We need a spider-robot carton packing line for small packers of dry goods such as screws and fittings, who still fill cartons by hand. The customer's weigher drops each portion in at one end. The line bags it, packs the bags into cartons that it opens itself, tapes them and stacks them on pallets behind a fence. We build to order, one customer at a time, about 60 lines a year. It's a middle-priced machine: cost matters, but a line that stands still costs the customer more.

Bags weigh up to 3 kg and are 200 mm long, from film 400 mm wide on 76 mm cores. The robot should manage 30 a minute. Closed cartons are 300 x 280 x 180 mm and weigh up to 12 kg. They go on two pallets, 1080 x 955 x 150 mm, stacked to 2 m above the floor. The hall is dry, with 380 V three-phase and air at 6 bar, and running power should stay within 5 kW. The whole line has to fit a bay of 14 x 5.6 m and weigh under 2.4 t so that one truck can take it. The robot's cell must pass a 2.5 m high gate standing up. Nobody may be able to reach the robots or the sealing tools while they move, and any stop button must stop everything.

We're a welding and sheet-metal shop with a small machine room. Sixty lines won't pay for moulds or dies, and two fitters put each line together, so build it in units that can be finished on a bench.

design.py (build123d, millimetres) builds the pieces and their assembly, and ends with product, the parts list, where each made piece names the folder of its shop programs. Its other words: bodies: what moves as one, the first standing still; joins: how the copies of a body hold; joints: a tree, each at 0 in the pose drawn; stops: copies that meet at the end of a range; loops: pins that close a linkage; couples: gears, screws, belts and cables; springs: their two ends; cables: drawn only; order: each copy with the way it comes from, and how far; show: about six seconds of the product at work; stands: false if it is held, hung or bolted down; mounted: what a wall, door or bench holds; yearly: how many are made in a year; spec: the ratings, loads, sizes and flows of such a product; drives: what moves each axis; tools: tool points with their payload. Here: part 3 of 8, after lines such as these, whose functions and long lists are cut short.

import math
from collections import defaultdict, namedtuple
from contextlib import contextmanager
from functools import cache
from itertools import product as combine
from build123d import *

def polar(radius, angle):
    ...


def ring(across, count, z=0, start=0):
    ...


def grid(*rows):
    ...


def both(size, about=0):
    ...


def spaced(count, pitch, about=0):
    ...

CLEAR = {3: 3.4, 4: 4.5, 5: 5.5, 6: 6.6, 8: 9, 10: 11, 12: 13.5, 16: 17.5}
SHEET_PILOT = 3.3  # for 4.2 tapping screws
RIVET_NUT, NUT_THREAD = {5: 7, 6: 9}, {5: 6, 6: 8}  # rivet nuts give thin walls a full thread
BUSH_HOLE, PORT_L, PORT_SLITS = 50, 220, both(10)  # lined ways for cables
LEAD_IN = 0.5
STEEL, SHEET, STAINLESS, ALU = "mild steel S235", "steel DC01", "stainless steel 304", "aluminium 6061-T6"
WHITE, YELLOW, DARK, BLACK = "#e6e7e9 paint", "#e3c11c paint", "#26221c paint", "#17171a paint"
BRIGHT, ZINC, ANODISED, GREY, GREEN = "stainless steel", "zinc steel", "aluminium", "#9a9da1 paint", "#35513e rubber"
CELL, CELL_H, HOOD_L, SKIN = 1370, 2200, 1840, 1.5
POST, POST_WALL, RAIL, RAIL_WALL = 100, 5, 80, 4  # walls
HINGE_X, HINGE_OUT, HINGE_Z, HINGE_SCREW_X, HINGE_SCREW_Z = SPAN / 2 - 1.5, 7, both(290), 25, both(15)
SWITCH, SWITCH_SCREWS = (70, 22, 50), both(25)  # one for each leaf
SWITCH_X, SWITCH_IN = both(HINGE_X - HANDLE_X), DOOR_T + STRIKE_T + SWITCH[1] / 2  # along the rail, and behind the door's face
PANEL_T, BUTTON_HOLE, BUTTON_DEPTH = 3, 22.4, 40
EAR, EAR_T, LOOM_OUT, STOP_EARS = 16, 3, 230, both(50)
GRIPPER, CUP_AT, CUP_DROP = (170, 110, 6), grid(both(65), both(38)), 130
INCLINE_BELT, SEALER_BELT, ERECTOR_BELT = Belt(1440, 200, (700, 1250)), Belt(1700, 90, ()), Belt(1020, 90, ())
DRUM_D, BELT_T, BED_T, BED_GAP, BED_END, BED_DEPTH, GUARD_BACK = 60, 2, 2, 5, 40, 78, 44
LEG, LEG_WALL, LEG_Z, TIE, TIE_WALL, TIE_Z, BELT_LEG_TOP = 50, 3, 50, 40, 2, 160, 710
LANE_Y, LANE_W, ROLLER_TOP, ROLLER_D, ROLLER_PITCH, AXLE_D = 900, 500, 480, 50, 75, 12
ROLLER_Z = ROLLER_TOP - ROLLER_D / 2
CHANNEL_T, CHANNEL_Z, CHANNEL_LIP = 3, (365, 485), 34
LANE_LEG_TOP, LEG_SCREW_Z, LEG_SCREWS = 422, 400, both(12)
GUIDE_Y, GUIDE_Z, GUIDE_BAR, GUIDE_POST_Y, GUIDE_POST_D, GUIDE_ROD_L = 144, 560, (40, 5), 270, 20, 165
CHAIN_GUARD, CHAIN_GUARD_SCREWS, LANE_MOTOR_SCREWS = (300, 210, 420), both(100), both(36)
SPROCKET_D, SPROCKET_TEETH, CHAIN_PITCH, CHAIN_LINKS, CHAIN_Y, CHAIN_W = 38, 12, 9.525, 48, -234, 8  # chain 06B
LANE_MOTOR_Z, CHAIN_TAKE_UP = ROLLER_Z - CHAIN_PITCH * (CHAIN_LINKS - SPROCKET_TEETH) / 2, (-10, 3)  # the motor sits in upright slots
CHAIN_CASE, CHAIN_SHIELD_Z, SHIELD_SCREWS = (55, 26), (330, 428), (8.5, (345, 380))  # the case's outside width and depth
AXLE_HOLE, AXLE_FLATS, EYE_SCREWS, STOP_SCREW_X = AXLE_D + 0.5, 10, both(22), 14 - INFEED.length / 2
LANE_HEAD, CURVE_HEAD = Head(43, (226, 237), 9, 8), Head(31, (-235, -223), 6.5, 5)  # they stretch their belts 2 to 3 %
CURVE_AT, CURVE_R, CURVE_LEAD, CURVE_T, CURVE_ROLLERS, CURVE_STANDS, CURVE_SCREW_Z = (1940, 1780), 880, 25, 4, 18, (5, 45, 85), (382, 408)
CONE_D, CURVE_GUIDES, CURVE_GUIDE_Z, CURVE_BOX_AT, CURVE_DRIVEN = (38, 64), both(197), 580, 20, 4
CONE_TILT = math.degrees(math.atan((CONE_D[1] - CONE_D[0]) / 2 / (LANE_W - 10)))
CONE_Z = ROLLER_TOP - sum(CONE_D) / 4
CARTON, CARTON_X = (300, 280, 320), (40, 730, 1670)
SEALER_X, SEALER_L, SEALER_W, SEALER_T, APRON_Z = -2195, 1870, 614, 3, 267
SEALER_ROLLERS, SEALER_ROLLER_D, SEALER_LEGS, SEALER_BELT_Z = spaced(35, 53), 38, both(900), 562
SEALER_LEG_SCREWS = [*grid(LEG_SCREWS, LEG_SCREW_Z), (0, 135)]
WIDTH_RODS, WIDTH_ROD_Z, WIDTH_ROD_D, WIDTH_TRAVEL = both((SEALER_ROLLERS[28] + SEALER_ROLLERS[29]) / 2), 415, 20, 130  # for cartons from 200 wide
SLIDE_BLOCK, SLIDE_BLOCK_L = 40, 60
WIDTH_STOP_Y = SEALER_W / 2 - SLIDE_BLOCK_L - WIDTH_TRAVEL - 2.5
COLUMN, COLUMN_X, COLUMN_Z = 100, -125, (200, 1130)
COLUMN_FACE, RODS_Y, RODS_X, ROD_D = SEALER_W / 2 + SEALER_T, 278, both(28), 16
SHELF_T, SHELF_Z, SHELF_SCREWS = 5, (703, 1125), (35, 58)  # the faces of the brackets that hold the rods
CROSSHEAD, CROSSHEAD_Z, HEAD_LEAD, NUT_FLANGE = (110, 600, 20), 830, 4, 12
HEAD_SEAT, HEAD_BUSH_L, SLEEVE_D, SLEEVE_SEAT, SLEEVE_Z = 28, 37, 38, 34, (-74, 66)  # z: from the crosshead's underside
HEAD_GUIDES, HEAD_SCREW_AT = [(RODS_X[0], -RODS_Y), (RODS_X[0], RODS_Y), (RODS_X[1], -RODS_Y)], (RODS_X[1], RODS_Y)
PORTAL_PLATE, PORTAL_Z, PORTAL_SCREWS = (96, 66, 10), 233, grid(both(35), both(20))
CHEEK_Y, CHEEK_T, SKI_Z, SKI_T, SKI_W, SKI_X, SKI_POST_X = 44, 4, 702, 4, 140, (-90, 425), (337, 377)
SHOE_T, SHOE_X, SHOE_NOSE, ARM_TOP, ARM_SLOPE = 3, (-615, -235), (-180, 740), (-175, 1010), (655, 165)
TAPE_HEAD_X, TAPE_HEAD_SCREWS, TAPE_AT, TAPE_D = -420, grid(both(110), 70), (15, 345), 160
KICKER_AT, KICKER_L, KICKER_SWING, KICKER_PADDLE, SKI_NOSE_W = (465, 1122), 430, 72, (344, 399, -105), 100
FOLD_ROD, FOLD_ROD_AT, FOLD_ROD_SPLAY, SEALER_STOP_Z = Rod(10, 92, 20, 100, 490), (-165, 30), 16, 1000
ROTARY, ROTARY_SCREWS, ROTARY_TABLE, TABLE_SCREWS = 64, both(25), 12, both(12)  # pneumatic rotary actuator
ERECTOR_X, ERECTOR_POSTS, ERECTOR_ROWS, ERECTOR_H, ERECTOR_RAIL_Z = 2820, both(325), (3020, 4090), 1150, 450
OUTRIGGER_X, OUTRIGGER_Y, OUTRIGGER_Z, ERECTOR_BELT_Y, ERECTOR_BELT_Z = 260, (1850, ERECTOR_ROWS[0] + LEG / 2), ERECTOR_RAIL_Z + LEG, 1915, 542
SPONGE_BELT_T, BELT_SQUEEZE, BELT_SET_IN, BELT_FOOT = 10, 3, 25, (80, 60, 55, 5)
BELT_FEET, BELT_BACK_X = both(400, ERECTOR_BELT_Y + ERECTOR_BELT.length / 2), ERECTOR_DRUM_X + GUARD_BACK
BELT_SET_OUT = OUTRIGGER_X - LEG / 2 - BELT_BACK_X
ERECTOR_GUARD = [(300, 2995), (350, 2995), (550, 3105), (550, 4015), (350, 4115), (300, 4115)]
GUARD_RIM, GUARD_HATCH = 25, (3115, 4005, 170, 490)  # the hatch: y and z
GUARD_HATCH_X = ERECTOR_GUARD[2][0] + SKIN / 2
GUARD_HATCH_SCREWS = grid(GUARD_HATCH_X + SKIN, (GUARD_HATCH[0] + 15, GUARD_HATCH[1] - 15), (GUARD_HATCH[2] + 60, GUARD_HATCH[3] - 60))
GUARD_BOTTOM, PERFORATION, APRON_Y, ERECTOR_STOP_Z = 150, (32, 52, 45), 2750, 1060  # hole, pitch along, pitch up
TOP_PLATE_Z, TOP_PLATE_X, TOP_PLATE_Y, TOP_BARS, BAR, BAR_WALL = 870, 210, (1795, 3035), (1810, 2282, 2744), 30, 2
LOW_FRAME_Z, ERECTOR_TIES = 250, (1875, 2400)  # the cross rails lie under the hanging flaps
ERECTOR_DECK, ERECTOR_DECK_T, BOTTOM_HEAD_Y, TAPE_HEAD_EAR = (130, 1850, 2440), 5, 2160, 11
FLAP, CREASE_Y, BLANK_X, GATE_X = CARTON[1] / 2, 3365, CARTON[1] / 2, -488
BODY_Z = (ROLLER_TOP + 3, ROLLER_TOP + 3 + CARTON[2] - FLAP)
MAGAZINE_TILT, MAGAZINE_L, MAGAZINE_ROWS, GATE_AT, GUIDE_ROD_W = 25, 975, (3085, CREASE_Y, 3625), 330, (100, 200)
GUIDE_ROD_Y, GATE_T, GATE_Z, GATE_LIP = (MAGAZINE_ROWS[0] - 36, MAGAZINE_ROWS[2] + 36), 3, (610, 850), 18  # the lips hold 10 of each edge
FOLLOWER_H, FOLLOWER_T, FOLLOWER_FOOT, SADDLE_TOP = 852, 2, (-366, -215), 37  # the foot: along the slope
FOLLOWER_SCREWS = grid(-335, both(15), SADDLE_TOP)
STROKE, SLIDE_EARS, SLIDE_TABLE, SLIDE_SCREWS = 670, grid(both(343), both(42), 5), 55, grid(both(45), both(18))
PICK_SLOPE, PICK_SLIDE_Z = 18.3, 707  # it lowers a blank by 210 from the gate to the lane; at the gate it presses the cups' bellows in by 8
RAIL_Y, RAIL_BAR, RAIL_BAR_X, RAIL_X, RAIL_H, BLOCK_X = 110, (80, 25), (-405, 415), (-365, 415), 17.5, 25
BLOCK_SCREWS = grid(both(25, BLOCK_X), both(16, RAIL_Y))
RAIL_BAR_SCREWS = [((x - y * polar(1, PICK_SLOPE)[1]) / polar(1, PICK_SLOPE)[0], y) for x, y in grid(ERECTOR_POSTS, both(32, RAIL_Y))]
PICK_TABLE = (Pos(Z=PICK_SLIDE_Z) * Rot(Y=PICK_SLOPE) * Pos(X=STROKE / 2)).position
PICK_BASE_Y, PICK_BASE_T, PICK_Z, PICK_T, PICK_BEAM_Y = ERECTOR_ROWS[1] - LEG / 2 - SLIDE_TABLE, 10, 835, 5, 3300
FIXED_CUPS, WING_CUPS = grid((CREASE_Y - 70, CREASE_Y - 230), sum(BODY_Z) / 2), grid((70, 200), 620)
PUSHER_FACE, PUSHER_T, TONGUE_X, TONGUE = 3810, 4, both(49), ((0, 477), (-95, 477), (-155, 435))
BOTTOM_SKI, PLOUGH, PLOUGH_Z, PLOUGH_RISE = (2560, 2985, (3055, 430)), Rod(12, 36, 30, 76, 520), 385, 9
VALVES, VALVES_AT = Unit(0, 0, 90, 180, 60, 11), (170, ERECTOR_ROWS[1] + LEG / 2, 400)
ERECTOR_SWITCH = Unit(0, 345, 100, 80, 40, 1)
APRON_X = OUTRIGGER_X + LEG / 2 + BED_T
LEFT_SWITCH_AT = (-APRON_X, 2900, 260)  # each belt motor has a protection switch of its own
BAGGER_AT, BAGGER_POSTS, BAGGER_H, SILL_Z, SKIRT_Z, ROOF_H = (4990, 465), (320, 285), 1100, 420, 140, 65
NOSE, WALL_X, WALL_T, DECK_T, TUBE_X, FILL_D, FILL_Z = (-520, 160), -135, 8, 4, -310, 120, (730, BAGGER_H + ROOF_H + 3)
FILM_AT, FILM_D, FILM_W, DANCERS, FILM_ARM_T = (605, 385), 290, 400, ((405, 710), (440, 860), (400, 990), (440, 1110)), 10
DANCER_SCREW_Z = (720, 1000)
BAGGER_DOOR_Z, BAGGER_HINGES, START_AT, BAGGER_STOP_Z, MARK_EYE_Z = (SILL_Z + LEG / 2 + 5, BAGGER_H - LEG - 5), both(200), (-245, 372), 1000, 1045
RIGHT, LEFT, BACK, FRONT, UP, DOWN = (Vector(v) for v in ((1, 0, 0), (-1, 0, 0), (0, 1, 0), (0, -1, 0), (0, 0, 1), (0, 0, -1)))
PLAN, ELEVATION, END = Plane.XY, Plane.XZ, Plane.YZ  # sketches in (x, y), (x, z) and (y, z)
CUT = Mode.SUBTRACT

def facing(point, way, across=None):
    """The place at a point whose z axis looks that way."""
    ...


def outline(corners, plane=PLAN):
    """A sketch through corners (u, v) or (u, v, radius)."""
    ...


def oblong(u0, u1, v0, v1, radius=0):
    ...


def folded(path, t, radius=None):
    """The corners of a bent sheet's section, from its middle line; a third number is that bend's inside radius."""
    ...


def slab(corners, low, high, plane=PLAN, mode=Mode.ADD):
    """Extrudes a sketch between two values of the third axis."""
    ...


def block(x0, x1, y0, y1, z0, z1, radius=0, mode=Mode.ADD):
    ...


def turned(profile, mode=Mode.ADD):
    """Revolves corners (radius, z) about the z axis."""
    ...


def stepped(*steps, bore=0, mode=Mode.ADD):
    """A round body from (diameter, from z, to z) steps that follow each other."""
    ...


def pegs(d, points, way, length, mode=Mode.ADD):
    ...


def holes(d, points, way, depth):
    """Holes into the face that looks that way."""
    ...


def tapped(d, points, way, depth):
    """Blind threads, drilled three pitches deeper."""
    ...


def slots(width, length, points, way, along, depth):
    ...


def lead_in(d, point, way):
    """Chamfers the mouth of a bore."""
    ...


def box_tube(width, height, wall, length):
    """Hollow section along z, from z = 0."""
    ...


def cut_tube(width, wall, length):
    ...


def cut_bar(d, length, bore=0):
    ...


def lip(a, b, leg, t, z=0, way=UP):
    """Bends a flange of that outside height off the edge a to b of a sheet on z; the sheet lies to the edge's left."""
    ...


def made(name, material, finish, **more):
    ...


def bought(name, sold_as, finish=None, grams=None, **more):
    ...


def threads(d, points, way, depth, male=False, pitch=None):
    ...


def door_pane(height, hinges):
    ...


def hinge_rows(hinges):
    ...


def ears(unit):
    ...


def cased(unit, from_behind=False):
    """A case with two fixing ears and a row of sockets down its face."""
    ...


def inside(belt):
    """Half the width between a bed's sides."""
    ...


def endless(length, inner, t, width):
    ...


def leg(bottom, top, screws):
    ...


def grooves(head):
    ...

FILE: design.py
def roller(small, large, width, stub=6, head=None):
    """Along z, between sides that stand width apart. The shell turns on a sprung spindle, but both are drawn as one"""
    end = width / 2
    with BuildPart() as shell:
        turned([(0, -end - stub), (AXLE_D / 2, -end - stub), (AXLE_D / 2, 0.2 - end), (11, 0.2 - end), (11, 5 - end), (small / 2, 5 - end),
                (large / 2, end - 5), (11, end - 5), (11, end - 0.2), (AXLE_D / 2, end - 0.2), (AXLE_D / 2, end + stub), (0, end + stub)])
        if head:
            grooves(head)
    return shell.part


@bought("Lane roller", "conveyor roller 50 x 500 with sealed bearings and poly-V head", ZINC, 1150)
def make_lane_roller():
    return roller(ROLLER_D, ROLLER_D, LANE_W, head=LANE_HEAD)


@bought("Curve roller", "tapered conveyor roller 38 to 64 x 500 with sealed bearings and poly-V head", ZINC, 1300)
def make_curve_roller():
    return roller(*CONE_D, LANE_W - 1, head=CURVE_HEAD)


@bought("Roller belt", "elastic poly-V belt PJ286, three ribs", "#a9abae rubber", material="rubber")
def make_roller_belt():
    return endless(ROLLER_PITCH, LANE_HEAD.d, BELT_T, LANE_HEAD.belt)


CURVE_PITCH = 2 * (CURVE_R + sum(CURVE_HEAD.grooves) / 2) * math.sin(math.radians(45 / CURVE_ROLLERS))


@bought("Curve belt", "elastic poly-V belt PJ206, two ribs", "#a9abae rubber", material="rubber")
def make_curve_belt():
    return endless(CURVE_PITCH, CURVE_HEAD.d, BELT_T, CURVE_HEAD.belt)


def roller_axle(width):
    end = width / 2
    with BuildPart() as axle:
        stepped((AXLE_D, -end - 6, 0.2 - end), (22, 0.2 - end, 4.9 - end), (AXLE_D, 4.9 - end, end - 4.9), (22, end - 4.9, end - 0.2), (AXLE_D, end - 0.2, end + 6))
    return axle.part


DRIVE_ROLLER, MOTOR_ROLLER = "conveyor drive roller 50 x 500 with sprocket 06B-12 and poly-V head", "tapered motor roller 38 to 64 x 500 with poly-V head, 24 V 40 W"


@bought("Drive roller axle", DRIVE_ROLLER, "steel", 470)
def make_drive_roller_axle():
    return roller_axle(LANE_W)


@bought("Drive roller", DRIVE_ROLLER, ZINC, 900)
def make_drive_roller():
    end, (a, b) = LANE_W / 2 - 5, both(CHAIN_W / 2, CHAIN_Y)
    with BuildPart() as shell:
        stepped((28, -end, a), (SPROCKET_D, a, b), (28, b, b + 6), (ROLLER_D, b + 6, end), bore=AXLE_D + 0.1)
        grooves(LANE_HEAD)
    return shell.part


@bought("Motor roller axle", MOTOR_ROLLER, "steel", 470)
def make_motor_roller_axle():
    with BuildPart() as axle:
        add(roller_axle(LANE_W - 1))
        for y in both(AXLE_FLATS / 2 + 2):
            block(-8, 8, *both(2, y), LANE_W / 2 - 0.7, LANE_W, mode=CUT)  # the flats take the motor's reaction
    return axle.part


@bought("Motor roller", MOTOR_ROLLER, ZINC, 1700)
def make_motor_roller():
    end = LANE_W / 2 - 5.5
    with BuildPart() as shell:
        turned([(AXLE_D / 2 + 0.05, -end), (CONE_D[0] / 2, -end), (CONE_D[1] / 2, end), (AXLE_D / 2 + 0.05, end)])
        grooves(CURVE_HEAD)
    return shell.part


@bought("Lane chain", f"roller chain 06B, {CHAIN_LINKS} links with connecting link", "blackened steel", 190)
def make_lane_chain():
    return endless(ROLLER_Z - LANE_MOTOR_Z, SPROCKET_D, 5, CHAIN_W)


@made("Chain guard", STEEL, WHITE)
def make_chain_guard():
    width, low, high = CHAIN_GUARD
    face = -LANE_W / 2
    with BuildPart() as guard:
        slab([(-width / 2, low, 45), (width / 2, low, 45), (width / 2, high, 4), (-width / 2, high, 4)], face, face + CHANNEL_T, ELEVATION)
        holes(RIVET_NUT[6], grid(CHAIN_GUARD_SCREWS, face, LEG_SCREW_Z), FRONT, CHANNEL_T)
        levels = [LANE_MOTOR_Z + z + sum(CHAIN_TAKE_UP) / 2 for z in LANE_MOTOR_SCREWS]
        slots(CLEAR[6], CLEAR[6] + CHAIN_TAKE_UP[1] - CHAIN_TAKE_UP[0], grid(LANE_MOTOR_SCREWS, face, levels), FRONT, UP, CHANNEL_T)
    return guard.part


@made("Chain cheek", SHEET, WHITE)
def make_chain_cheek():
    """Two of them close the chain in, from under the motor's sprocket to over the roller's"""
    out = (CHAIN_CASE[0] - BED_T) / 2
    top, bottom = CHANNEL_Z[1] - BED_T / 2, LANE_MOTOR_Z + CHAIN_TAKE_UP[0] - out
    with BuildPart() as cheek:
        slab(folded([(0.5, top), (out, top), (out, bottom), (0.5, bottom)], BED_T), *both(CHAIN_CASE[1] / 2), ELEVATION)
        holes(SHEET_PILOT, grid(CHAIN_CASE[0] / 2, both(SHIELD_SCREWS[0]), SHIELD_SCREWS[1]), RIGHT, BED_T)
    return cheek.part


@made("Chain shield", SHEET, WHITE)
def make_chain_shield():
    """Shuts the case on the inside, from the gear motor up to the roller"""
    side, back = (CHAIN_CASE[0] + BED_T) / 2, CHAIN_CASE[1] / 2 + 1.5 * BED_T
    with BuildPart() as shield:
        slab(folded([(-side, 0), (-side, back), (side, back), (side, 0)], BED_T), *CHAIN_SHIELD_Z)
        holes(CLEAR[4], grid(side + BED_T / 2, *SHIELD_SCREWS), RIGHT, 2 * side + BED_T)
    return shield.part


LANE_MOTOR = "gear motor 90 frame, 380 V 120 W, 12.5:1, with spacers and sprocket 06B-12"
LANE_MOTOR_FACE = CHANNEL_T - LANE_W / 2
LANE_MOTOR_HOLES = grid(LANE_MOTOR_SCREWS, LANE_MOTOR_SCREWS, LANE_MOTOR_FACE)


@bought("Lane motor", LANE_MOTOR, "#b8bbbf paint", 4000, threads=threads(6, LANE_MOTOR_HOLES, DOWN, 14))
def make_lane_motor():
    face = LANE_MOTOR_FACE + 30
    with BuildPart() as motor:
        block(-45, 45, -45, 45, face, face + 65, 6)
        stepped((88, face + 65, face + 200))
        pegs(14, LANE_MOTOR_HOLES, UP, 30)
        holes(6, LANE_MOTOR_HOLES, DOWN, 14)
        stepped((15.1, face, face + 15), (60, face + 15, face + 45), mode=CUT)
    return motor.part


@bought("Lane motor shaft", LANE_MOTOR, "steel", 500)
def make_lane_motor_shaft():
    face, (a, b) = LANE_MOTOR_FACE + 30, both(CHAIN_W / 2, CHAIN_Y)
    with BuildPart() as shaft:
        stepped((SPROCKET_D, a, b), (15, b, face + 15.1), (58, face + 15.1, face + 44.9))
    return shaft.part


def rolled(radius, t, low, high):
    """A quarter circle from -y to +x with straight ends; radius is the inner face's."""
    mid = radius + t / 2
    slab(folded([(-CURVE_LEAD, -mid), (mid, -mid, radius), (mid, CURVE_LEAD)], t), low, high)


def curve_side(side):
    radius = CURVE_R + side * LANE_W / 2 + (0.2 if side > 0 else -CURVE_T)
    seat = CONE_Z - (side * LANE_W / 2 + (0.2 if side > 0 else -CURVE_T)) * math.tan(math.radians(CONE_TILT))
    screws = [(CLEAR[6], a, z) for a, z in grid(CURVE_STANDS, CURVE_SCREW_Z)] + [(RIVET_NUT[5], CURVE_BOX_AT, z) for z in CURVE_SCREW_Z if side > 0]
    with BuildPart() as sheet:
        rolled(radius, CURVE_T, *CHANNEL_Z)
        for k, a in enumerate(spaced(CURVE_ROLLERS, 90 / CURVE_ROLLERS, 45)):
            axle = AXLE_FLATS if side > 0 and k == CURVE_DRIVEN else AXLE_D
            with Locations(Rot(Z=a - 90) * Pos(radius, 0, seat - AXLE_D / 2)):
                Box(4 * CURVE_T, axle + 0.6, 60, align=(Align.CENTER, Align.CENTER, Align.MIN), mode=CUT)  # the axles drop in
        for d, a, z in screws:
            holes(d, [(*polar(radius + 2 * CURVE_T, a - 90), z)], polar(1, a - 90), 3 * CURVE_T)
    return sheet.part


@made("Inner curve side", STEEL, WHITE)
def make_inner_curve_side():
    return curve_side(-1)


@made("Outer curve side", STEEL, WHITE)
def make_outer_curve_side():
    return curve_side(1)


@made("Inner curve guide", STAINLESS, BRIGHT)
def make_inner_curve_guide():
    with BuildPart() as guide:
        rolled(CURVE_R + CURVE_GUIDES[0] - CURVE_T, CURVE_T, *both(GUIDE_BAR[0] / 2, CURVE_GUIDE_Z))
    return guide.part


@made("Outer curve guide", STAINLESS, BRIGHT)
def make_outer_curve_guide():
    with BuildPart() as guide:
        rolled(CURVE_R + CURVE_GUIDES[1], CURVE_T, *both(GUIDE_BAR[0] / 2, CURVE_GUIDE_Z))
    return guide.part


@made("Curve stay", STEEL, WHITE)
def make_curve_stay():
    """Hooks over a side's top edge, and reaches in to the guide's back."""
    (low, high), edge = both(15, CURVE_GUIDE_Z), CHANNEL_Z[1]
    reach, back = LANE_W / 2 - CURVE_GUIDES[1] - CURVE_T, -CURVE_T - 0.2
    with BuildPart() as stay:
        slab([(-CURVE_T - 12, edge - 30), (back, edge - 30), (back, edge), (8, edge), (8, low, 8), (reach, low), (reach, high), (-CURVE_T - 12, high, 15)], *both(CURVE_T / 2), ELEVATION)
    return stay.part

@bought("Curve box", "motor roller supply and driver, 380 V to 24 V 5 A", "#cfd1d3 paint", 1800)
def make_curve_box():
    with BuildPart() as box:
        block(-60, 30, -95, 95, 215, 360, 6)
        block(0, 3, -20, 20, 360, CURVE_SCREW_Z[1] + 12)
        holes(CLEAR[5], grid(3, 0, CURVE_SCREW_Z), RIGHT, 3)
    return box.part


@bought("Carton", "corrugated carton 300 x 280, flaps up", "#5b3f2b paint", 330, material="card", prop=True)
def make_carton():
    length, width, height = CARTON
    with BuildPart() as carton:
        block(*both(length / 2), *both(width / 2), 0, height)
        block(*both(length / 2 - 4), *both(width / 2 - 4), 6, height, mode=CUT)
        with Locations(*grid(both(length / 2), both(width / 2), height)):
            Box(12, 12, width, mode=CUT)
    return carton.part


# ---- Carton sealer
@made("Sealer side", STEEL, WHITE)
def make_sealer_side():
    end, face = SEALER_L / 2, -SEALER_W / 2
    half = [(end, ROLLER_TOP), (end, 90), (end - 75, 90), (end - 175, APRON_Z, 10)]
    with BuildPart() as side:
        slab(half + [(-x, *rest) for x, *rest in half[::-1]], face - SEALER_T, face, ELEVATION)
        holes(CLEAR[8], grid(WIDTH_RODS, face, WIDTH_ROD_Z), BACK, SEALER_T)
        holes(AXLE_HOLE, grid(SEALER_ROLLERS, face, ROLLER_TOP - SEALER_ROLLER_D / 2), BACK, SEALER_T)
        holes(CLEAR[6], [(x + dx, face, z) for x, (dx, z) in combine(SEALER_LEGS, SEALER_LEG_SCREWS)], BACK, SEALER_T)
    return side.part


@made("Sealer tie", STEEL, WHITE)
def make_sealer_tie():
    return cut_tube(TIE, TIE_WALL, SEALER_W - 2 * LEG)


@bought("Sealer roller", "conveyor roller 38 x 614 with sealed bearings", "#8e9195 paint", 950)
def make_sealer_roller():
    return roller(SEALER_ROLLER_D, SEALER_ROLLER_D, SEALER_W, SEALER_T)


@made("Width rod", STAINLESS, BRIGHT)
def make_width_rod():
    with BuildPart() as rod:
        stepped((WIDTH_ROD_D, *both(SEALER_W / 2)))
        for way in (UP, DOWN):
            tapped(8, [way * SEALER_W / 2], way, 16)
        holes(5, grid(WIDTH_ROD_D / 2, 0, both(WIDTH_STOP_Y)), RIGHT, WIDTH_ROD_D)
    return rod.part


@made("Slide block", STEEL, WHITE)
def make_slide_block():
    with BuildPart() as slide:
        block(*both(SLIDE_BLOCK / 2), *both(SLIDE_BLOCK / 2), 0, SLIDE_BLOCK_L)
        holes(WIDTH_ROD_D + 0.5, [(0, 0, SLIDE_BLOCK_L)], UP, SLIDE_BLOCK_L)
        holes(8, [(0, -SLIDE_BLOCK / 2, SLIDE_BLOCK_L / 2)], FRONT, SLIDE_BLOCK / 2)
    return slide.part


@made("Slide post", STEEL, WHITE)
def make_slide_post():
    """Stands up between two rollers."""
    with BuildPart() as post:
        block(-4, 4, -25, 25, WIDTH_ROD_Z + SLIDE_BLOCK / 2, SEALER_BELT_Z - inside(SEALER_BELT) - BED_T)
    return post.part


@made("Sealer column", STEEL, WHITE)
def make_sealer_column():
    with BuildPart() as column:
        box_tube(COLUMN, COLUMN, POST_WALL, COLUMN_Z[1] - COLUMN_Z[0])
        holes(RIVET_NUT[6], grid(0, COLUMN / 2, [z - dz - COLUMN_Z[0] for z in SHELF_Z for dz in SHELF_SCREWS]), BACK, POST_WALL)
        holes(RIVET_NUT[6], grid(-COLUMN / 2, 0, [SEALER_STOP_Z + z - COLUMN_Z[0] for z in STOP_EARS]), LEFT, POST_WALL)  # for the stop button
        holes(RIVET_NUT[6], [(x, COLUMN / 2, PORTAL_Z + z - COLUMN_Z[0]) for x, z in PORTAL_SCREWS], BACK, POST_WALL)
    return column.part


@made("Portal plate", STEEL, WHITE)
def make_portal_plate():
    width, height, t = PORTAL_PLATE
    with BuildPart() as plate:
        block(*both(width / 2), *both(height / 2), 0, t, 5)
        holes(CLEAR[6], [(*p, t) for p in PORTAL_SCREWS], UP, t)
    return plate.part


def plug(width, wall):
    """Without the ribs that grip the tube"""
    with BuildPart() as cap:
        block(*both(width / 2), *both(width / 2), 0, 4, 2 * wall)
        block(*both(width / 2 - wall), *both(width / 2 - wall), -14, 0, wall)
        block(*both(width / 2 - wall - 2), *both(width / 2 - wall - 2), -14, 0, mode=CUT)
    return cap.part


@bought("Column plug", "ribbed plug for tube 100x5", "#e6e7e9 plastic", 45)
def make_column_plug():
    return plug(COLUMN, POST_WALL)


@made("Rod shelf", STEEL, WHITE)
def make_rod_shelf():
    """Its top is z = 0, and its back lies on the column at y = 0."""
    mid = SHELF_T / 2
    with BuildPart() as shelf:
        slab(folded([(mid, -75), (mid, -mid), (56, -mid)], SHELF_T, 6), *both(COLUMN / 2 - 4), END)
        holes(12.4, grid(RODS_X, COLUMN_FACE - RODS_Y, 0), UP, SHELF_T)
        holes(CLEAR[6], grid(0, 0, [-z for z in SHELF_SCREWS]), FRONT, SHELF_T)
    return shelf.part


ROD_SPAN, WHEEL_Z = SHELF_Z[1] - SHELF_T - SHELF_Z[0], SHELF_Z[1] + 14.5
LEAD_SCREW = "lead screw Tr16x4 with flanged bronze nut"


@bought("Head rod", "hardened and ground linear shaft 16 h6 with stepped ends", "chrome", 670, material="hardened shaft steel")
def make_head_rod():
    with BuildPart() as rod:
        stepped((12, -8, 0), (ROD_D, 0, ROD_SPAN), (12, ROD_SPAN, ROD_SPAN + 8))
    return rod.part


@bought("Head screw", LEAD_SCREW, "blackened steel", 620)
def make_head_screw():
    with BuildPart() as screw:
        stepped((12, -8, 0.05), (ROD_D, 0.05, ROD_SPAN - 0.05), (12, ROD_SPAN - 0.05, WHEEL_Z - SHELF_Z[0] + 22))
        holes(5, [(6, 0, WHEEL_Z - SHELF_Z[0])], RIGHT, 12)
    return screw.part


@bought("Head nut", LEAD_SCREW, "bronze", 260)
def make_head_nut():
    with BuildPart() as nut:
        stepped((48, -NUT_FLANGE, 0), (HEAD_SEAT + 0.06, 0, 32), bore=ROD_D + 0.1)
    return nut.part


@bought("Head bush", "linear ball bearing LM16UU", "steel", 70)
def make_head_bush():
    return cut_bar(HEAD_SEAT - 0.04, HEAD_BUSH_L, ROD_D + 0.1)


@made("Guide sleeve", "free-cutting steel 11SMnPb30", ZINC)
def make_guide_sleeve():
    """Its shoulder lies under the crosshead; a bearing sits on a step in each end."""
    low, high = SLEEVE_Z
    with BuildPart() as sleeve:
        stepped((SLEEVE_D, low, 0), (SLEEVE_SEAT - 0.04, 0, high))
        chamfer(sleeve.edges().sort_by(Axis.Z)[-1], LEAD_IN)
        stepped((HEAD_SEAT, low, low + HEAD_BUSH_L), (ROD_D + 8, low + HEAD_BUSH_L, high - HEAD_BUSH_L), (HEAD_SEAT, high - HEAD_BUSH_L, high), mode=CUT)
        lead_in(HEAD_SEAT, (0, 0, low), DOWN)
        lead_in(HEAD_SEAT, (0, 0, high), UP)
    return sleeve.part


@bought("Handwheel", "handwheel 100, bore 12, with cross pin hole", "black plastic", 140)
def make_handwheel():
    with BuildPart() as wheel:
        turned([(6, -12), (15, -12), (15, 10), (38, 14), (38, 8, 3), (50, 8, 5), (50, 26, 5), (38, 26, 3), (38, 20), (6, 20)])
        holes(18, ring(54, 3, 26), UP, 20)
        holes(5, [(15, 0, 0)], RIGHT, 30)
    return wheel.part


@bought("Friction washer", "rubber washer 12.5 x 26 x 3", "black rubber", 1.5, material="rubber NBR")
def make_friction_washer():
    return cut_bar(26, 3, 12.5)


@made("Crosshead", STEEL, WHITE)
def make_crosshead():
    length, width, t = CROSSHEAD
    with BuildPart() as beam:
        block(*both(length / 2), *both(width / 2), 0, t, 6)
        holes(SLEEVE_SEAT, [(*p, t) for p in HEAD_GUIDES], UP, t)
        holes(HEAD_SEAT, [(*HEAD_SCREW_AT, t)], UP, t)
    return beam.part


@made("Head cheek", STEEL, WHITE)
def make_head_cheek():
    low, (kx, kz), under = SKI_Z + SHOE_T, KICKER_AT, CROSSHEAD_Z - 15
    with BuildPart() as cheek:
        slab([(SHOE_X[0], low), (SHOE_X[1] - 15, low), (-215, under, 15), (-30, under, 15), (-30, 900, 20), (430, 1078, 20), (510, 1078, 8), (510, 1175, 8), tuple(Vector(ARM_TOP) + ARM_SLOPE)[:2],
              ARM_TOP, (-205, 865, 20), (-560, 865, 20), (SHOE_X[0], 805, 20)], 0, CHEEK_T, ELEVATION)
        slab(oblong(*both(CROSSHEAD[0] / 2 + 0.3, COLUMN_X), CROSSHEAD_Z - 0.5, CROSSHEAD_Z + CROSSHEAD[2]), 0, CHEEK_T, ELEVATION, CUT)
        slots(34, 130, [(190, 0, 1045)], FRONT, (1, 0, 0.28), CHEEK_T)
        holes(CLEAR[6], [(TAPE_HEAD_X + x, 0, SKI_Z + z) for x, z in TAPE_HEAD_SCREWS], FRONT, CHEEK_T)
        holes(44, [(kx, 0, kz)], FRONT, CHEEK_T)
        holes(CLEAR[5], [(kx + d, 0, kz + d) for d in ROTARY_SCREWS], FRONT, CHEEK_T)
    return cheek.part


@made("Arm top", STEEL, GREY)
def make_arm_top():
    with BuildPart() as strip:
        block(0, 670, *both(CHEEK_Y + CHEEK_T), 0, 3)
    return strip.part


@made("Flap ski", STEEL, "#d2d4d6 paint")
def make_flap_ski():
    mid = SKI_Z + SKI_T / 2
    with BuildPart() as ski:
        slab(folded([(SKI_X[0], mid), (SKI_X[1], mid), (530, 890)], SKI_T, 6), *both(SKI_W / 2), ELEVATION)
        for side in (-1, 1):  # the kicker passes beside the nose
            wide, narrow = side * SKI_W / 2, side * SKI_NOSE_W / 2
            slab([(SKI_X[1] - 45, wide), (SKI_X[1] - 10, narrow), (540, narrow), (540, wide)], SKI_Z, 900, mode=CUT)
    return ski.part


@made("Ski post", STEEL, "#55585c paint")
def make_ski_post():
    """Stands on the middle line, so that both long flaps pass it."""
    tops = [(x, ARM_TOP[1] + (x - ARM_TOP[0]) * ARM_SLOPE[1] / ARM_SLOPE[0]) for x in SKI_POST_X]
    with BuildPart() as post:
        slab([*grid(SKI_POST_X, SKI_Z + SKI_T), *tops[::-1]], -5, 5, ELEVATION)
    return post.part


@made("Head shoe", STEEL, "#d2d4d6 paint")
def make_head_shoe():
    mid = SKI_Z + SHOE_T / 2
    with BuildPart() as shoe:
        slab(folded([*grid(SHOE_X, mid), SHOE_NOSE], SHOE_T, 6), *both(SKI_W / 2), ELEVATION)
        block(*both(150, TAPE_HEAD_X), -30, 30, SKI_Z, SKI_Z + SHOE_T, 5, CUT)
    return shoe.part


def bent_rod(size):
    """Starts along z, and bends toward x."""
    with BuildPart() as rod:
        with BuildLine(Plane.XZ):
            Line((0, 0), (0, size.first))
            bend = CenterArc((size.radius, size.first), size.radius, 180, -size.angle)
            Line(bend @ 1, bend @ 1 + (bend % 1) * size.second)
        with BuildSketch():
            Circle(size.d / 2)
        sweep()
    return rod.part


@made("Fold rod", STAINLESS, BRIGHT)
def make_fold_rod():
    return bent_rod(FOLD_ROD)


TAPE_HEAD_HOLES = {way: [(x, way * CHEEK_Y, z) for x, z in TAPE_HEAD_SCREWS] for way in (-1, 1)}


def tape_head():
    """Stands on z = 0, the plane of the flaps; the roll's mandrel is on a post."""
    slab([(-150, 5), (150, 5), (150, 120, 10), (-110, 150, 10), (-150, 110, 10)], *both(CHEEK_Y), ELEVATION)
    pegs(40, grid(both(110), -26, 18), BACK, 52)
    slab(oblong(*both(18, TAPE_AT[0]), 120, TAPE_AT[1]), 26, 32, ELEVATION)
    pegs(76, [(TAPE_AT[0], -24, TAPE_AT[1])], BACK, 56)
    holes(50, [(TAPE_AT[0], -24, TAPE_AT[1])], FRONT, 48)


@bought("Top tape head", "carton tape head for 48 mm tape, with sprung rollers and knife", "#b4b6b8 paint", 4500, threads=threads(6, TAPE_HEAD_HOLES[-1], FRONT, 12) + threads(6, TAPE_HEAD_HOLES[1], BACK, 12))
def make_top_tape_head():
    with BuildPart() as head:
        tape_head()
        holes(6, TAPE_HEAD_HOLES[-1], FRONT, 12)
        holes(6, TAPE_HEAD_HOLES[1], BACK, 12)
    return head.part


@bought("Bottom tape head", "flanged carton tape head for 48 mm tape, with sprung rollers and knife", "#b4b6b8 paint", 4500)
def make_bottom_tape_head():
    with BuildPart() as head:
        tape_head()
        block(-185, 185, *both(CHEEK_Y), ERECTOR_DECK_T, ERECTOR_DECK_T + TAPE_HEAD_EAR)
        holes(CLEAR[5], grid(both(170), 0, ERECTOR_DECK_T), DOWN, TAPE_HEAD_EAR)
    return head.part


@bought("Tape roll", "packing tape 48 mm on a 76 core", "#c99a1e plastic", 700, material="PP", prop=True)
def make_tape_roll():
    return cut_bar(TAPE_D, 48, 76)


ROTARY_DRIVE = "pneumatic rotary actuator size 40, 6 bar, 9 N m, with end stops"
ROTARY_HOLES = [(d, d, 0) for d in ROTARY_SCREWS]


@bought("Rotary case", ROTARY_DRIVE, BLACK, 800, threads=threads(5, ROTARY_HOLES, UP, 14))
def make_rotary_case():
    with BuildPart() as case:
        block(*both(ROTARY / 2), *both(ROTARY / 2), -70, 0, 4)
        stepped((44, -60, -15), (20.1, -15, 0), mode=CUT)
        holes(5, ROTARY_HOLES, UP, 14)
    return case.part


@bought("Rotary table", ROTARY_DRIVE, "steel", 250, threads=threads(6, grid(TABLE_SCREWS, 0, ROTARY_TABLE), UP, 11))
def make_rotary_table():
    with BuildPart() as table:
        stepped((43, -59.9, -15.1), (20, -15.1, 0.5), (40, 0.5, ROTARY_TABLE))
        holes(6, grid(TABLE_SCREWS, 0, ROTARY_TABLE), UP, 11)
    return table.part


@made("Kicker", "aluminium 5052-H32", "#d2d4d6 paint")
def make_kicker():
    """Lies on the actuator's table; its paddle folds the carton's rear flap."""
    heel, toe = grid(KICKER_PADDLE[:2], KICKER_PADDLE[2])
    with BuildPart() as kicker:
        slab([(-30, 34, 25), (-30, -34, 25), (heel[0], -30, 20), heel, toe, (KICKER_L, -5, 10), (KICKER_L, 95, 10), (KICKER_L - 60, 50, 20)], 0, 3)
        lip(heel, toe, 100, 3, way=DOWN)
        holes(CLEAR[6], grid(TABLE_SCREWS, 0, 3), UP, 3)
    return kicker.part


# ---- Carton erector
PICK_PLACE = facing((0, ERECTOR_ROWS[1] - LEG / 2, PICK_SLIDE_Z), FRONT, (Rot(Y=PICK_SLOPE) * Pos(RIGHT)).position)


@made("Pick post", STEEL, WHITE)
def make_pick_post():
    """Drilled for both ends of the pick slide and its rail, so that it stands at any corner."""
    spots = [(PICK_PLACE * Pos(x, y)).position for x, y, *_ in SLIDE_EARS + RAIL_BAR_SCREWS]
    return leg(LEG_Z, ERECTOR_H, [(p.X - ERECTOR_POSTS[p.X > 0], p.Z) for p in spots])


@made("Outrigger leg", STEEL, WHITE)
def make_outrigger_leg():
    """Behind the apron; it keeps the erector from tipping"""
    return cut_tube(LEG, LEG_WALL, OUTRIGGER_Z - LEG / 2 - LEG_Z)


@made("Outrigger stub", STEEL, "#c4c6c9 paint")
def make_outrigger_stub():
    return cut_tube(LEG, LEG_WALL, OUTRIGGER_Z - LOW_FRAME_Z - LEG)


@bought("Post plug", "ribbed plug for tube 50x3", "#b9bcc0 plastic", 12)
def make_post_plug():
    return plug(LEG, LEG_WALL)


@made("Erector cross rail", STEEL, "#c4c6c9 paint")
def make_erector_cross_rail():
    """Also the beam of the sealer's portal."""
    return cut_tube(LEG, LEG_WALL, ERECTOR_POSTS[1] - ERECTOR_POSTS[0] - LEG)


PUSHER_PLACE = Pos(0, PUSHER_FACE + 75 - STROKE / 2, LOW_FRAME_Z + LEG / 2) * Rot(Z=-90)


@made("Pusher rail", STEEL, WHITE)
def make_pusher_rail():
    """Two carry the pusher; two more, holes down, are the frame's long rails."""
    start = ERECTOR_ROWS[0] + LEG / 2
    with BuildPart() as rail:
        box_tube(LEG, LEG, LEG_WALL, ERECTOR_ROWS[1] - ERECTOR_ROWS[0] - LEG)
        holes(RIVET_NUT[6], [(0, LEG / 2, PUSHER_PLACE.position.Y + x - start) for x, _, _ in SLIDE_EARS[::2]], BACK, LEG_WALL)
    return rail.part


@made("Outrigger", STEEL, "#b4b8bd paint")
def make_outrigger():
    with BuildPart() as beam:
        box_tube(LEG, LEG, LEG_WALL, OUTRIGGER_Y[1] - OUTRIGGER_Y[0])
        holes(RIVET_NUT[6], grid(0, LEG / 2, [y - OUTRIGGER_Y[0] for y in BELT_FEET]), BACK, LEG_WALL)
    return beam.part


@made("Belt foot", STEEL, GREY)
def make_belt_foot():
    """x runs outward from the bed's back."""
    length, width, height, t = BELT_FOOT
    near, far = OUTRIGGER_X - BELT_BACK_X - BELT_SET_OUT - 4, OUTRIGGER_X - BELT_BACK_X + BELT_SET_IN + 3
    with BuildPart() as foot:
        slab(folded([(t / 2, height), (t / 2, t / 2), (length, t / 2)], t), *both(width / 2), ELEVATION)
        slots(CLEAR[6], far - near, [((near + far) / 2, 0, t)], UP, RIGHT, t)
    return foot.part


@made("Erector deck", STEEL, "#dcdddf paint")
def make_erector_deck():
    """Its lip takes the folded flaps off the ploughs."""
    half, front, back = ERECTOR_DECK
    mid = ROLLER_TOP - ERECTOR_DECK_T / 2
    with BuildPart() as deck:
        slab(folded([(front, mid), (back, mid), (back + 55, mid - 32)], ERECTOR_DECK_T), -half, half, END)
        block(*both(CHEEK_Y + 1), *both(152, BOTTOM_HEAD_Y), 0, ROLLER_TOP + 1, 4, CUT)
        holes(5, grid(0, both(170, BOTTOM_HEAD_Y), ROLLER_TOP), UP, ERECTOR_DECK_T)
    return deck.part


@made("Bottom ski", STAINLESS, BRIGHT)
def make_bottom_ski():
    tail, knee, nose = BOTTOM_SKI
    with BuildPart() as ski:
        slab(folded([*grid((tail, knee), ROLLER_TOP - ERECTOR_DECK_T / 2), nose], ERECTOR_DECK_T, 10), -20, 20, END)
    return ski.part


@made("Ski web", STEEL, "#c4c6c9 paint")
def make_ski_web():
    """Reaches from the front rail up to the ski, behind which the long flaps close."""
    foot, top, knee = LOW_FRAME_Z + LEG / 2, ROLLER_TOP - ERECTOR_DECK_T, BOTTOM_SKI[1]
    with BuildPart() as web:
        slab([(ERECTOR_ROWS[0] - 19, foot), (ERECTOR_ROWS[0] + 19, foot), (ERECTOR_ROWS[0] + 19, foot + 110, 20), (knee - 15, top), (knee - 135, top), (ERECTOR_ROWS[0] - 19, foot + 60, 20)], -3, 3, END)
    return web.part


@made("Flap plough", STAINLESS, BRIGHT)
def make_flap_plough():
    return bent_rod(PLOUGH)


@made("Erector apron", SHEET, "#d3d7db paint")
def make_erector_apron():
    side, back, top = APRON_X - BED_T / 2, ERECTOR_ROWS[0] - LEG / 2, OUTRIGGER_Z - LEG / 2
    with BuildPart() as apron:
        slab(folded([(-side, back), (-side, APRON_Y - BED_T / 2), (side, APRON_Y - BED_T / 2), (side, back)], BED_T), 70, top)
        slab(oblong(*both(FLAP + 35), BODY_Z[0] - FLAP - 13, top + 20, 10), APRON_Y - BED_T, APRON_Y, ELEVATION, CUT)  # the flaps pass here
        holes(BUSH_HOLE, [LEFT_SWITCH_AT], LEFT, BED_T)
        holes(SHEET_PILOT, [UP * z + LEFT_SWITCH_AT for _, z, _ in ears(ERECTOR_SWITCH)], LEFT, BED_T)
    return apron.part


def perforations(u0, u1, v0, v1):
    _, along, up = PERFORATION
    rows, count = int((v1 - v0) / up) + 1, int((u1 - u0) / along)
    return [(u + along / 2 * (k % 2 - 0.5), v) for k, v in enumerate(spaced(rows, up, (v0 + v1) / 2)) for u in spaced(count, along, (u0 + u1) / 2)]


@made("Erector side guard", SHEET, "#c3c5c8 paint")
def make_erector_side_guard():
    path = [(x, y + SKIN / 2 * (1 if y > 3500 else -1)) for x, y in ERECTOR_GUARD]
    with BuildPart() as guard:
        slab(folded(path, SKIN), GUARD_BOTTOM, ERECTOR_H)
        for a, b in zip(path[1:4], path[2:5]):  # the top edge is turned in
            start, run = Vector(*a, ERECTOR_H), Vector(b) - Vector(a)
            way, short = run.normalized(), 0.7 * GUARD_RIM
            rim = folded([(0, -SKIN), (0, 1.5 * SKIN), (GUARD_RIM, 1.5 * SKIN)], SKIN)
            extrude(outline(rim, Plane(start + way * short, UP.cross(way), way)), run.length - 2 * short, dir=way)
        holes(PERFORATION[0], [(path[2][0] + SKIN, y, z) for y, z in perforations(3200, 3920, 620, 1080)], RIGHT, 2 * SKIN)
        holes(PERFORATION[0], [(REAR_FACET * Pos(u, v)).position for u, v in perforations(-80, 80, 620, 1080)], REAR_WAY, 4 * SKIN)
        slab(oblong(GUARD_HATCH[0] + 35, GUARD_HATCH[1] - 35, GUARD_HATCH[2] + 25, GUARD_HATCH[3] - 25, 10), *both(SKIN, path[2][0]), END, CUT)
        holes(SHEET_PILOT, GUARD_HATCH_SCREWS, RIGHT, 2 * SKIN)
        holes(BUSH_HOLE, [(SWITCH_PLACE * Pos(0, ERECTOR_SWITCH.z)).position], SWITCH_WAY, SKIN)
        holes(SHEET_PILOT, [(SWITCH_PLACE * Pos(0, ERECTOR_SWITCH.z + y)).position for _, y, _ in ears(ERECTOR_SWITCH)], SWITCH_WAY, SKIN)
        holes(BUTTON_HOLE, [(SWITCH_PLACE * Pos(0, ERECTOR_STOP_Z)).position], SWITCH_WAY, SKIN)  # for the stop button
    return guard.part


SWITCH_WAY = (Vector(ERECTOR_GUARD[2]) - Vector(ERECTOR_GUARD[1])).cross(UP).normalized()
SWITCH_PLACE = facing((Vector(ERECTOR_GUARD[1]) + Vector(ERECTOR_GUARD[2])) / 2 + FRONT * SKIN / 2 + SWITCH_WAY * SKIN / 2, SWITCH_WAY, UP.cross(SWITCH_WAY))
REAR_WAY = (Vector(ERECTOR_GUARD[4]) - Vector(ERECTOR_GUARD[3])).cross(UP).normalized()
REAR_FACET = facing((Vector(ERECTOR_GUARD[3]) + Vector(ERECTOR_GUARD[4])) / 2 + REAR_WAY * 2 * SKIN, REAR_WAY, UP.cross(REAR_WAY))


@made("Guard hatch", SHEET, "#c3c5c8 paint")
def make_guard_hatch():
    with BuildPart() as hatch:
        slab(oblong(*GUARD_HATCH, 8), GUARD_HATCH_X, GUARD_HATCH_X + SKIN, END)
        holes(CLEAR[4], GUARD_HATCH_SCREWS, RIGHT, SKIN)
    return hatch.part


@made("Erector rear guard", SHEET, "#c3c5c8 paint")
def make_erector_rear_guard():
    face, left, right = ERECTOR_ROWS[1] + LEG / 2, ERECTOR_POSTS[0] - LEG / 2 + 10, ERECTOR_POSTS[1] - LEG / 2 - 2
    with BuildPart() as guard:
        slab(oblong(left, right, GUARD_BOTTOM, ERECTOR_H), face, face + SKIN, ELEVATION)
        holes(PERFORATION[0], [(x, face, z) for x, z in perforations(left + 50, right - 10, 560, 1110)], FRONT, SKIN)
        holes(RIVET_NUT[5], [UP * z + VALVES_AT for _, z, _ in ears(VALVES)], FRONT, SKIN)
    return guard.part


@bought("Erector switch", "enclosed motor protection switch, 380 V, 0.25 to 0.4 A, set to 0.25 A", "black plastic", 400)
def make_erector_switch():
    return cased(ERECTOR_SWITCH, from_behind=True)


@bought("Valve block", "valve terminal 24 V, EtherCAT, with three 5/2 valves and a vacuum ejector", "#b9bcc0 plastic", 1200)
def make_valve_block():
    return cased(VALVES)


RODLESS = "guided rodless cylinder 25 x 670, 6 bar, with feet, end cushions and two end switches"
SLIDE_HOLES = [(*p, SLIDE_TABLE) for p in SLIDE_SCREWS]


@bought("Pusher cylinder", RODLESS, ANODISED, 3300)
def make_pusher_cylinder():
    """Along x, from the middle of its stroke."""
    end = STROKE / 2 + 60.05
    with BuildPart() as cylinder:
        block(*both(STROKE / 2 + 90), -25, 25, 0, 40, 3)
        for x, _, t in SLIDE_EARS[::2]:
            block(*both(12, x), -52, 52, 0, t, 4)
        pegs(25.1, [(-end, 0, 20)], RIGHT, 2 * end, CUT)
        block(*both(end - 15), -3.05, 3.05, 20, 40, mode=CUT)
        holes(CLEAR[6], SLIDE_EARS, UP, 5)
    return cylinder.part


@bought("Pusher ram", RODLESS, "steel", 700, threads=threads(6, SLIDE_HOLES, UP, 12))
def make_pusher_ram():
    with BuildPart() as ram:
        block(-60, 60, -25, 25, 40.1, SLIDE_TABLE, 3)
        block(-40, 40, -3, 3, 20, 41)
        pegs(25, [(-60, 0, 20)], RIGHT, 120)
        holes(6, SLIDE_HOLES, UP, 12)
    return ram.part


@made("Pusher plate", STEEL, "#c4c6c9 paint")
def make_pusher_plate():
    """Passes between the hanging flaps, and under the pick arm's cups."""
    seat, face = (PUSHER_PLACE * Pos(-STROKE / 2, 0, SLIDE_TABLE)).position, PUSHER_FACE + PUSHER_T / 2
    with BuildPart() as plate:
        slab(folded([(seat.Y + 60, seat.Z + PUSHER_T / 2), (face, seat.Z + PUSHER_T / 2), (face, 575)], PUSHER_T), -90, 90, END)
        holes(CLEAR[6], [seat + Vector(y, x, PUSHER_T) for x, y in SLIDE_SCREWS], UP, PUSHER_T)
    return plate.part


@made("Flap tongue", STEEL, "#c4c6c9 paint")
def make_flap_tongue():
    with BuildPart() as tongue:
        slab(folded(TONGUE, PUSHER_T, 10), -21, 21, END)
    return tongue.part


@made("Top rail", STEEL, "#c4c6c9 paint")
def make_top_rail():
    return cut_tube(BAR, BAR_WALL, TOP_PLATE_Y[1] - TOP_PLATE_Y[0])


@bought("Rail plug", "ribbed plug for tube 30x2", "#b9bcc0 plastic", 5)
def make_rail_plug():
    return plug(BAR, BAR_WALL)


@made("Top bar", STEEL, WHITE)
def make_top_bar():
    return cut_tube(BAR, BAR_WALL, 2 * TOP_PLATE_X - BAR)


@made("Top hanger", STEEL, WHITE)
def make_top_hanger():
    return cut_tube(BAR, BAR_WALL, ERECTOR_H - LEG - TOP_PLATE_Z - BAR)


@made("Hold down plate", SHEET, "#8b8d8f paint")
def make_hold_down_plate():
    with BuildPart() as plate:
        block(*both(TOP_PLATE_X + 5), TOP_PLATE_Y[0], TOP_PLATE_Y[1] - 50, TOP_PLATE_Z - 2, TOP_PLATE_Z, 5)
        slots(36, 360, [(0, (a + b) / 2, TOP_PLATE_Z) for a, b in zip(TOP_BARS, TOP_BARS[1:])], UP, BACK, 2)
    return plate.part


@made("Hold down shoe", SHEET, "#8b8d8f paint")
def make_hold_down_shoe():
    """Rides on the raised flaps, and keeps the carton down on the tape head"""
    high, low, (front, back) = TOP_PLATE_Z - 2 - BED_T / 2, ROLLER_TOP + CARTON[2] + 1 + BED_T / 2, TOP_PLATE_Y
    with BuildPart() as shoe:
        slab(folded([(front + 10, high), (front + 35, high), (front + 100, low), (back - 255, low), (back - 95, high), (back - 65, high)], BED_T), *both(FLAP + 10), END)
    return shoe.part


@made("Magazine beam", STEEL, WHITE)
def make_magazine_beam():
    return cut_tube(LEG, LEG_WALL, MAGAZINE_L)


@made("Magazine end", STEEL, "#d0d2d4 paint")
def make_magazine_end():
    """x runs up the slope from the beams' ends."""
    with BuildPart() as end:
        slab(folded([(1.5, -LEG / 2), (1.5, GUIDE_ROD_W[1] + 30), (36, GUIDE_ROD_W[1] + 30)], 3), GUIDE_ROD_Y[0] - 14, GUIDE_ROD_Y[1] + 14, ELEVATION)
    return end.part


MAGAZINE_PLACE = Pos(ERECTOR_POSTS[0], 0, ERECTOR_RAIL_Z) * Rot(Y=MAGAZINE_TILT)


def on_slope(x, z):
    return tuple((MAGAZINE_PLACE * Pos(x, 0, z)).position)[::2]


@made("Magazine gate", STEEL, "#b0b2b4 paint")
def make_magazine_gate():
    """Lies flat, z outward. The cups pull a blank's edges past the inward lips; the outward one takes a guide rod."""
    edge, back = GATE_X - GATE_T, 2 * GATE_T - GATE_AT
    front, rear = grid(edge, GATE_Z), [on_slope(back, z) for z in (GUIDE_ROD_W[1] + 20, GUIDE_ROD_W[0] - 20)]
    with BuildPart() as gate:
        slab([on_slope(back, -15), on_slope(-190, -15), *front, *rear], 0, GATE_T)
        lip(*front, GATE_LIP, GATE_T, way=DOWN)
        lip(*rear, 26, GATE_T)
    return gate.part


@made("Rear gate", STEEL, "#b0b2b4 paint")
def make_rear_gate():
    with BuildPart() as gate:
        add(make_magazine_gate())
        mirror(about=Plane.XY, mode=Mode.REPLACE)
    return gate.part


@made("Stack follower", STEEL, "#b0b2b4 paint")
def make_stack_follower():
    """Its weight keeps the stack upright against the gate; its notches spare the cups when the last blank is gone."""
    heel, face = on_slope(FOLLOWER_FOOT[0], SADDLE_TOP + FOLLOWER_T / 2), GATE_X - FOLLOWER_T / 2
    knee, up = (face, heel[1] - (face - heel[0]) * math.tan(math.radians(MAGAZINE_TILT))), (Rot(Y=MAGAZINE_TILT) * Pos(UP)).position
    with BuildPart() as follower:
        slab(folded([heel, knee, (face, FOLLOWER_H)], FOLLOWER_T), CREASE_Y - CARTON[0], CREASE_Y + CARTON[1], ELEVATION)
        holes(CLEAR[6], [(MAGAZINE_PLACE * Pos(x, CREASE_Y + y, z)).position for x, y, z in FOLLOWER_SCREWS], -up, FOLLOWER_T)
        rise = polar(STROKE, PICK_SLOPE)[1]
        slots(64, 264, [(GATE_X, y, z + rise + 100) for y, z in FIXED_CUPS + [(CREASE_Y + y, z) for y, z in WING_CUPS]], RIGHT, UP, FOLLOWER_T)
    return follower.part


@bought("Follower saddle", "roller saddle for square tube 50", ZINC, 650, threads=threads(6, FOLLOWER_SCREWS, UP, 11))
def make_follower_saddle():
    """Without its rollers"""
    with BuildPart() as saddle:
        block(FOLLOWER_FOOT[0] + 2, FOLLOWER_FOOT[1], -33, 33, -15, SADDLE_TOP, 4)
        block(*FOLLOWER_FOOT, *both(LEG / 2 + 0.2), -15, LEG / 2, mode=CUT)
        holes(6, FOLLOWER_SCREWS, UP, 11)
    return saddle.part


@made("Magazine rod", STEEL, "#6a6c6e paint")
def make_magazine_rod():
    return cut_bar(20, LEG / 2 + MAGAZINE_L - GATE_AT, 16)


PROFILE_GUIDE = "linear guide, profile rail 20 x 780 on an aluminium carrier 80 x 25, with one long block, 21 kN, 350 N m"


@bought("Pick rail", PROFILE_GUIDE, "steel", 6150)
def make_pick_rail():
    foot = RAIL_BAR[1]
    with BuildPart() as rail:
        block(*RAIL_X, *both(10, RAIL_Y), foot, foot + RAIL_H)
        for y in both(10, RAIL_Y):
            block(*RAIL_X, *both(2.5, y), foot + 6, foot + 12, mode=CUT)
        block(*RAIL_BAR_X, *both(RAIL_BAR[0] / 2, RAIL_Y), 0, foot)
        holes(CLEAR[6], [(*p, foot) for p in RAIL_BAR_SCREWS], UP, foot)
    return rail.part


@bought("Rail block", PROFILE_GUIDE, "steel", 390, threads=threads(5, [(*p, SLIDE_TABLE) for p in BLOCK_SCREWS], UP, 8))
def make_rail_block():
    foot = RAIL_BAR[1]
    with BuildPart() as runner:
        block(*both(46, BLOCK_X), *both(22, RAIL_Y), foot + 4.6, SLIDE_TABLE, 2)
        block(*both(46, BLOCK_X), *both(10.03, RAIL_Y), foot + 12.03, foot + RAIL_H + 0.03, mode=CUT)
        block(*both(46, BLOCK_X), *both(7.53, RAIL_Y), foot + 6, foot + 12.03, mode=CUT)
        block(*both(46, BLOCK_X), *both(10.03, RAIL_Y), foot, foot + 6.03, mode=CUT)
        holes(5, [(*p, SLIDE_TABLE) for p in BLOCK_SCREWS], UP, 8)
    return runner.part


@made("Pick base", STEEL, BLACK)
def make_pick_base():
    """Bridges the cylinder's table and the rail's block."""
    with BuildPart() as base:
        block(-70, 70, -32, RAIL_Y + 30, 0, PICK_BASE_T, 8)
        holes(CLEAR[6], [(*p, PICK_BASE_T) for p in SLIDE_SCREWS], UP, PICK_BASE_T)
        holes(CLEAR[5], [(*p, PICK_BASE_T) for p in BLOCK_SCREWS], UP, PICK_BASE_T)
    return base.part

@made("Pick upright", STEEL, BLACK)
def make_pick_upright():
    return cut_tube(TIE, TIE_WALL, round(PICK_Z - PICK_TABLE.Z) + 2 * TIE)


@made("Pick beam", STEEL, BLACK)
def make_pick_beam():
    return cut_tube(TIE, TIE_WALL, PICK_BASE_Y - PICK_BASE_T - TIE - PICK_BEAM_Y)


@made("Pick plate", STEEL, BLACK)
def make_pick_plate():
    """Measured from the blank's crease."""
    reach = round(PICK_TABLE.X) - BLANK_X + TIE / 2 + 5
    with BuildPart() as plate:
        slab([(-42, 42, 8), (-42, -42, 8), (CUP_DROP - 20, -125, 8), (reach, -125, 8), (reach, 42, 8)], -PICK_T, 0)
        holes(44, [(0, 0, 0)], UP, PICK_T)
        holes(CLEAR[5], [(x, -y, 0) for x, y, _ in ROTARY_HOLES], UP, PICK_T)
    return plate.part


@made("Cup bar", STEEL, BLACK)
def make_cup_bar():
    """Its cups hold the blank's long side."""
    (near, z), (far, _), top, face = *FIXED_CUPS, PICK_Z - PICK_T, BLANK_X + CUP_DROP
    with BuildPart() as bar:
        slab([(near + 25, top), (near - 45, top), (near - 45, z + 25, 20), (far - 25, z + 25, 10), (far - 25, z - 25, 10), (near + 25, z - 25, 10)], face, face + PICK_T, END)
        holes(CLEAR[10], [(face, *p) for p in FIXED_CUPS], LEFT, PICK_T)
    return bar.part


@made("Pick arm", STEEL, BLACK)
def make_pick_arm():
    """Measured from the crease, about which its cups swing the blank's short side square."""
    (near, z), (far, _), top, t = *WING_CUPS, PICK_Z - ROTARY_TABLE, 4
    with BuildPart() as arm:
        slab(folded([(-28, top - t / 2), (CUP_DROP + t / 2, top - t / 2), (CUP_DROP + t / 2, z + 100)], t), -28, 40, ELEVATION)
        slab([(-28, z + 110), (-28, z + 60, 10), (near - 25, z - 22, 10), (far + 22, z - 22, 10), (far + 22, z + 22, 10), (40, z + 110)], CUP_DROP, CUP_DROP + t, END)
        holes(CLEAR[6], grid(TABLE_SCREWS, 0, top), UP, t)
        holes(CLEAR[10], [(CUP_DROP, *p) for p in WING_CUPS], LEFT, t)
    return arm.part


# ---- Bagger and its take-away
@made("Bagger post", STEEL, WHITE)
def make_bagger_post():
    return leg(LEG_Z, BAGGER_H, grid(LEG / 2 + 1.5 - HINGE_SCREW_X, [sum(BAGGER_DOOR_Z) / 2 + z for z in hinge_rows(BAGGER_HINGES)]))


@made("Film post", STEEL, WHITE)
def make_film_post():
    with BuildPart() as post:
        add(leg(LEG_Z, BAGGER_H, grid(0, DANCER_SCREW_Z)))
        holes(RIVET_NUT[5], grid(-LEG / 2, SWITCH_IN - LEG / 2, [sum(BAGGER_DOOR_Z) / 2 + z - LEG_Z for z in SWITCH_SCREWS]), LEFT, LEG_WALL)
        holes(RIVET_NUT[5], grid(LEG / 2, 0, [DANCERS[0][1] + z - LEG_Z for z in EYE_SCREWS]), RIGHT, LEG_WALL)
    return post.part


@made("Bagger door", "PC", "clear")
def make_bagger_door():
    return door_pane(BAGGER_DOOR_Z[1] - BAGGER_DOOR_Z[0], BAGGER_HINGES)


@made("Bagger long rail", STEEL, WHITE)
def make_bagger_long_rail():
    return cut_tube(LEG, LEG_WALL, 2 * BAGGER_POSTS[0] - LEG)


@made("Bagger cross rail", STEEL, WHITE)
def make_bagger_cross_rail():
    """The top one carries the eye, and lies 30 lower than the side rails, under the web's edges; the others lie holes down."""
    length = 2 * BAGGER_POSTS[1] - LEG
    with BuildPart() as rail:
        box_tube(LEG, LEG, LEG_WALL, length)
        holes(RIVET_NUT[5], grid(-LEG / 2, 0, [length / 2 + y for y in EYE_SCREWS]), LEFT, LEG_WALL)
    return rail.part


@made("Bagger skirt", SHEET, WHITE)
def make_bagger_skirt():
    with BuildPart() as skirt:
        slab(oblong(*both(BAGGER_POSTS[0] - 10), SKIRT_Z, SILL_Z), -SKIN, 0, ELEVATION)
        holes(BUTTON_HOLE, [(START_AT[0], 0, START_AT[1])], BACK, SKIN)
    return skirt.part


@made("Bagger back", SHEET, "#b9bbbe paint")
def make_bagger_back():
    with BuildPart() as back:
        slab(oblong(*both(BAGGER_POSTS[0] - 16), SKIRT_Z, BAGGER_H - LEG / 2), 0, SKIN, ELEVATION)
    return back.part


@made("Bagger deck", STEEL, "#8f9193 paint")
def make_bagger_deck():
    with BuildPart() as deck:
        block(WALL_X + WALL_T, BAGGER_POSTS[0] - LEG / 2 - 8, *both(BAGGER_POSTS[1]), 0, DECK_T)
    return deck.part
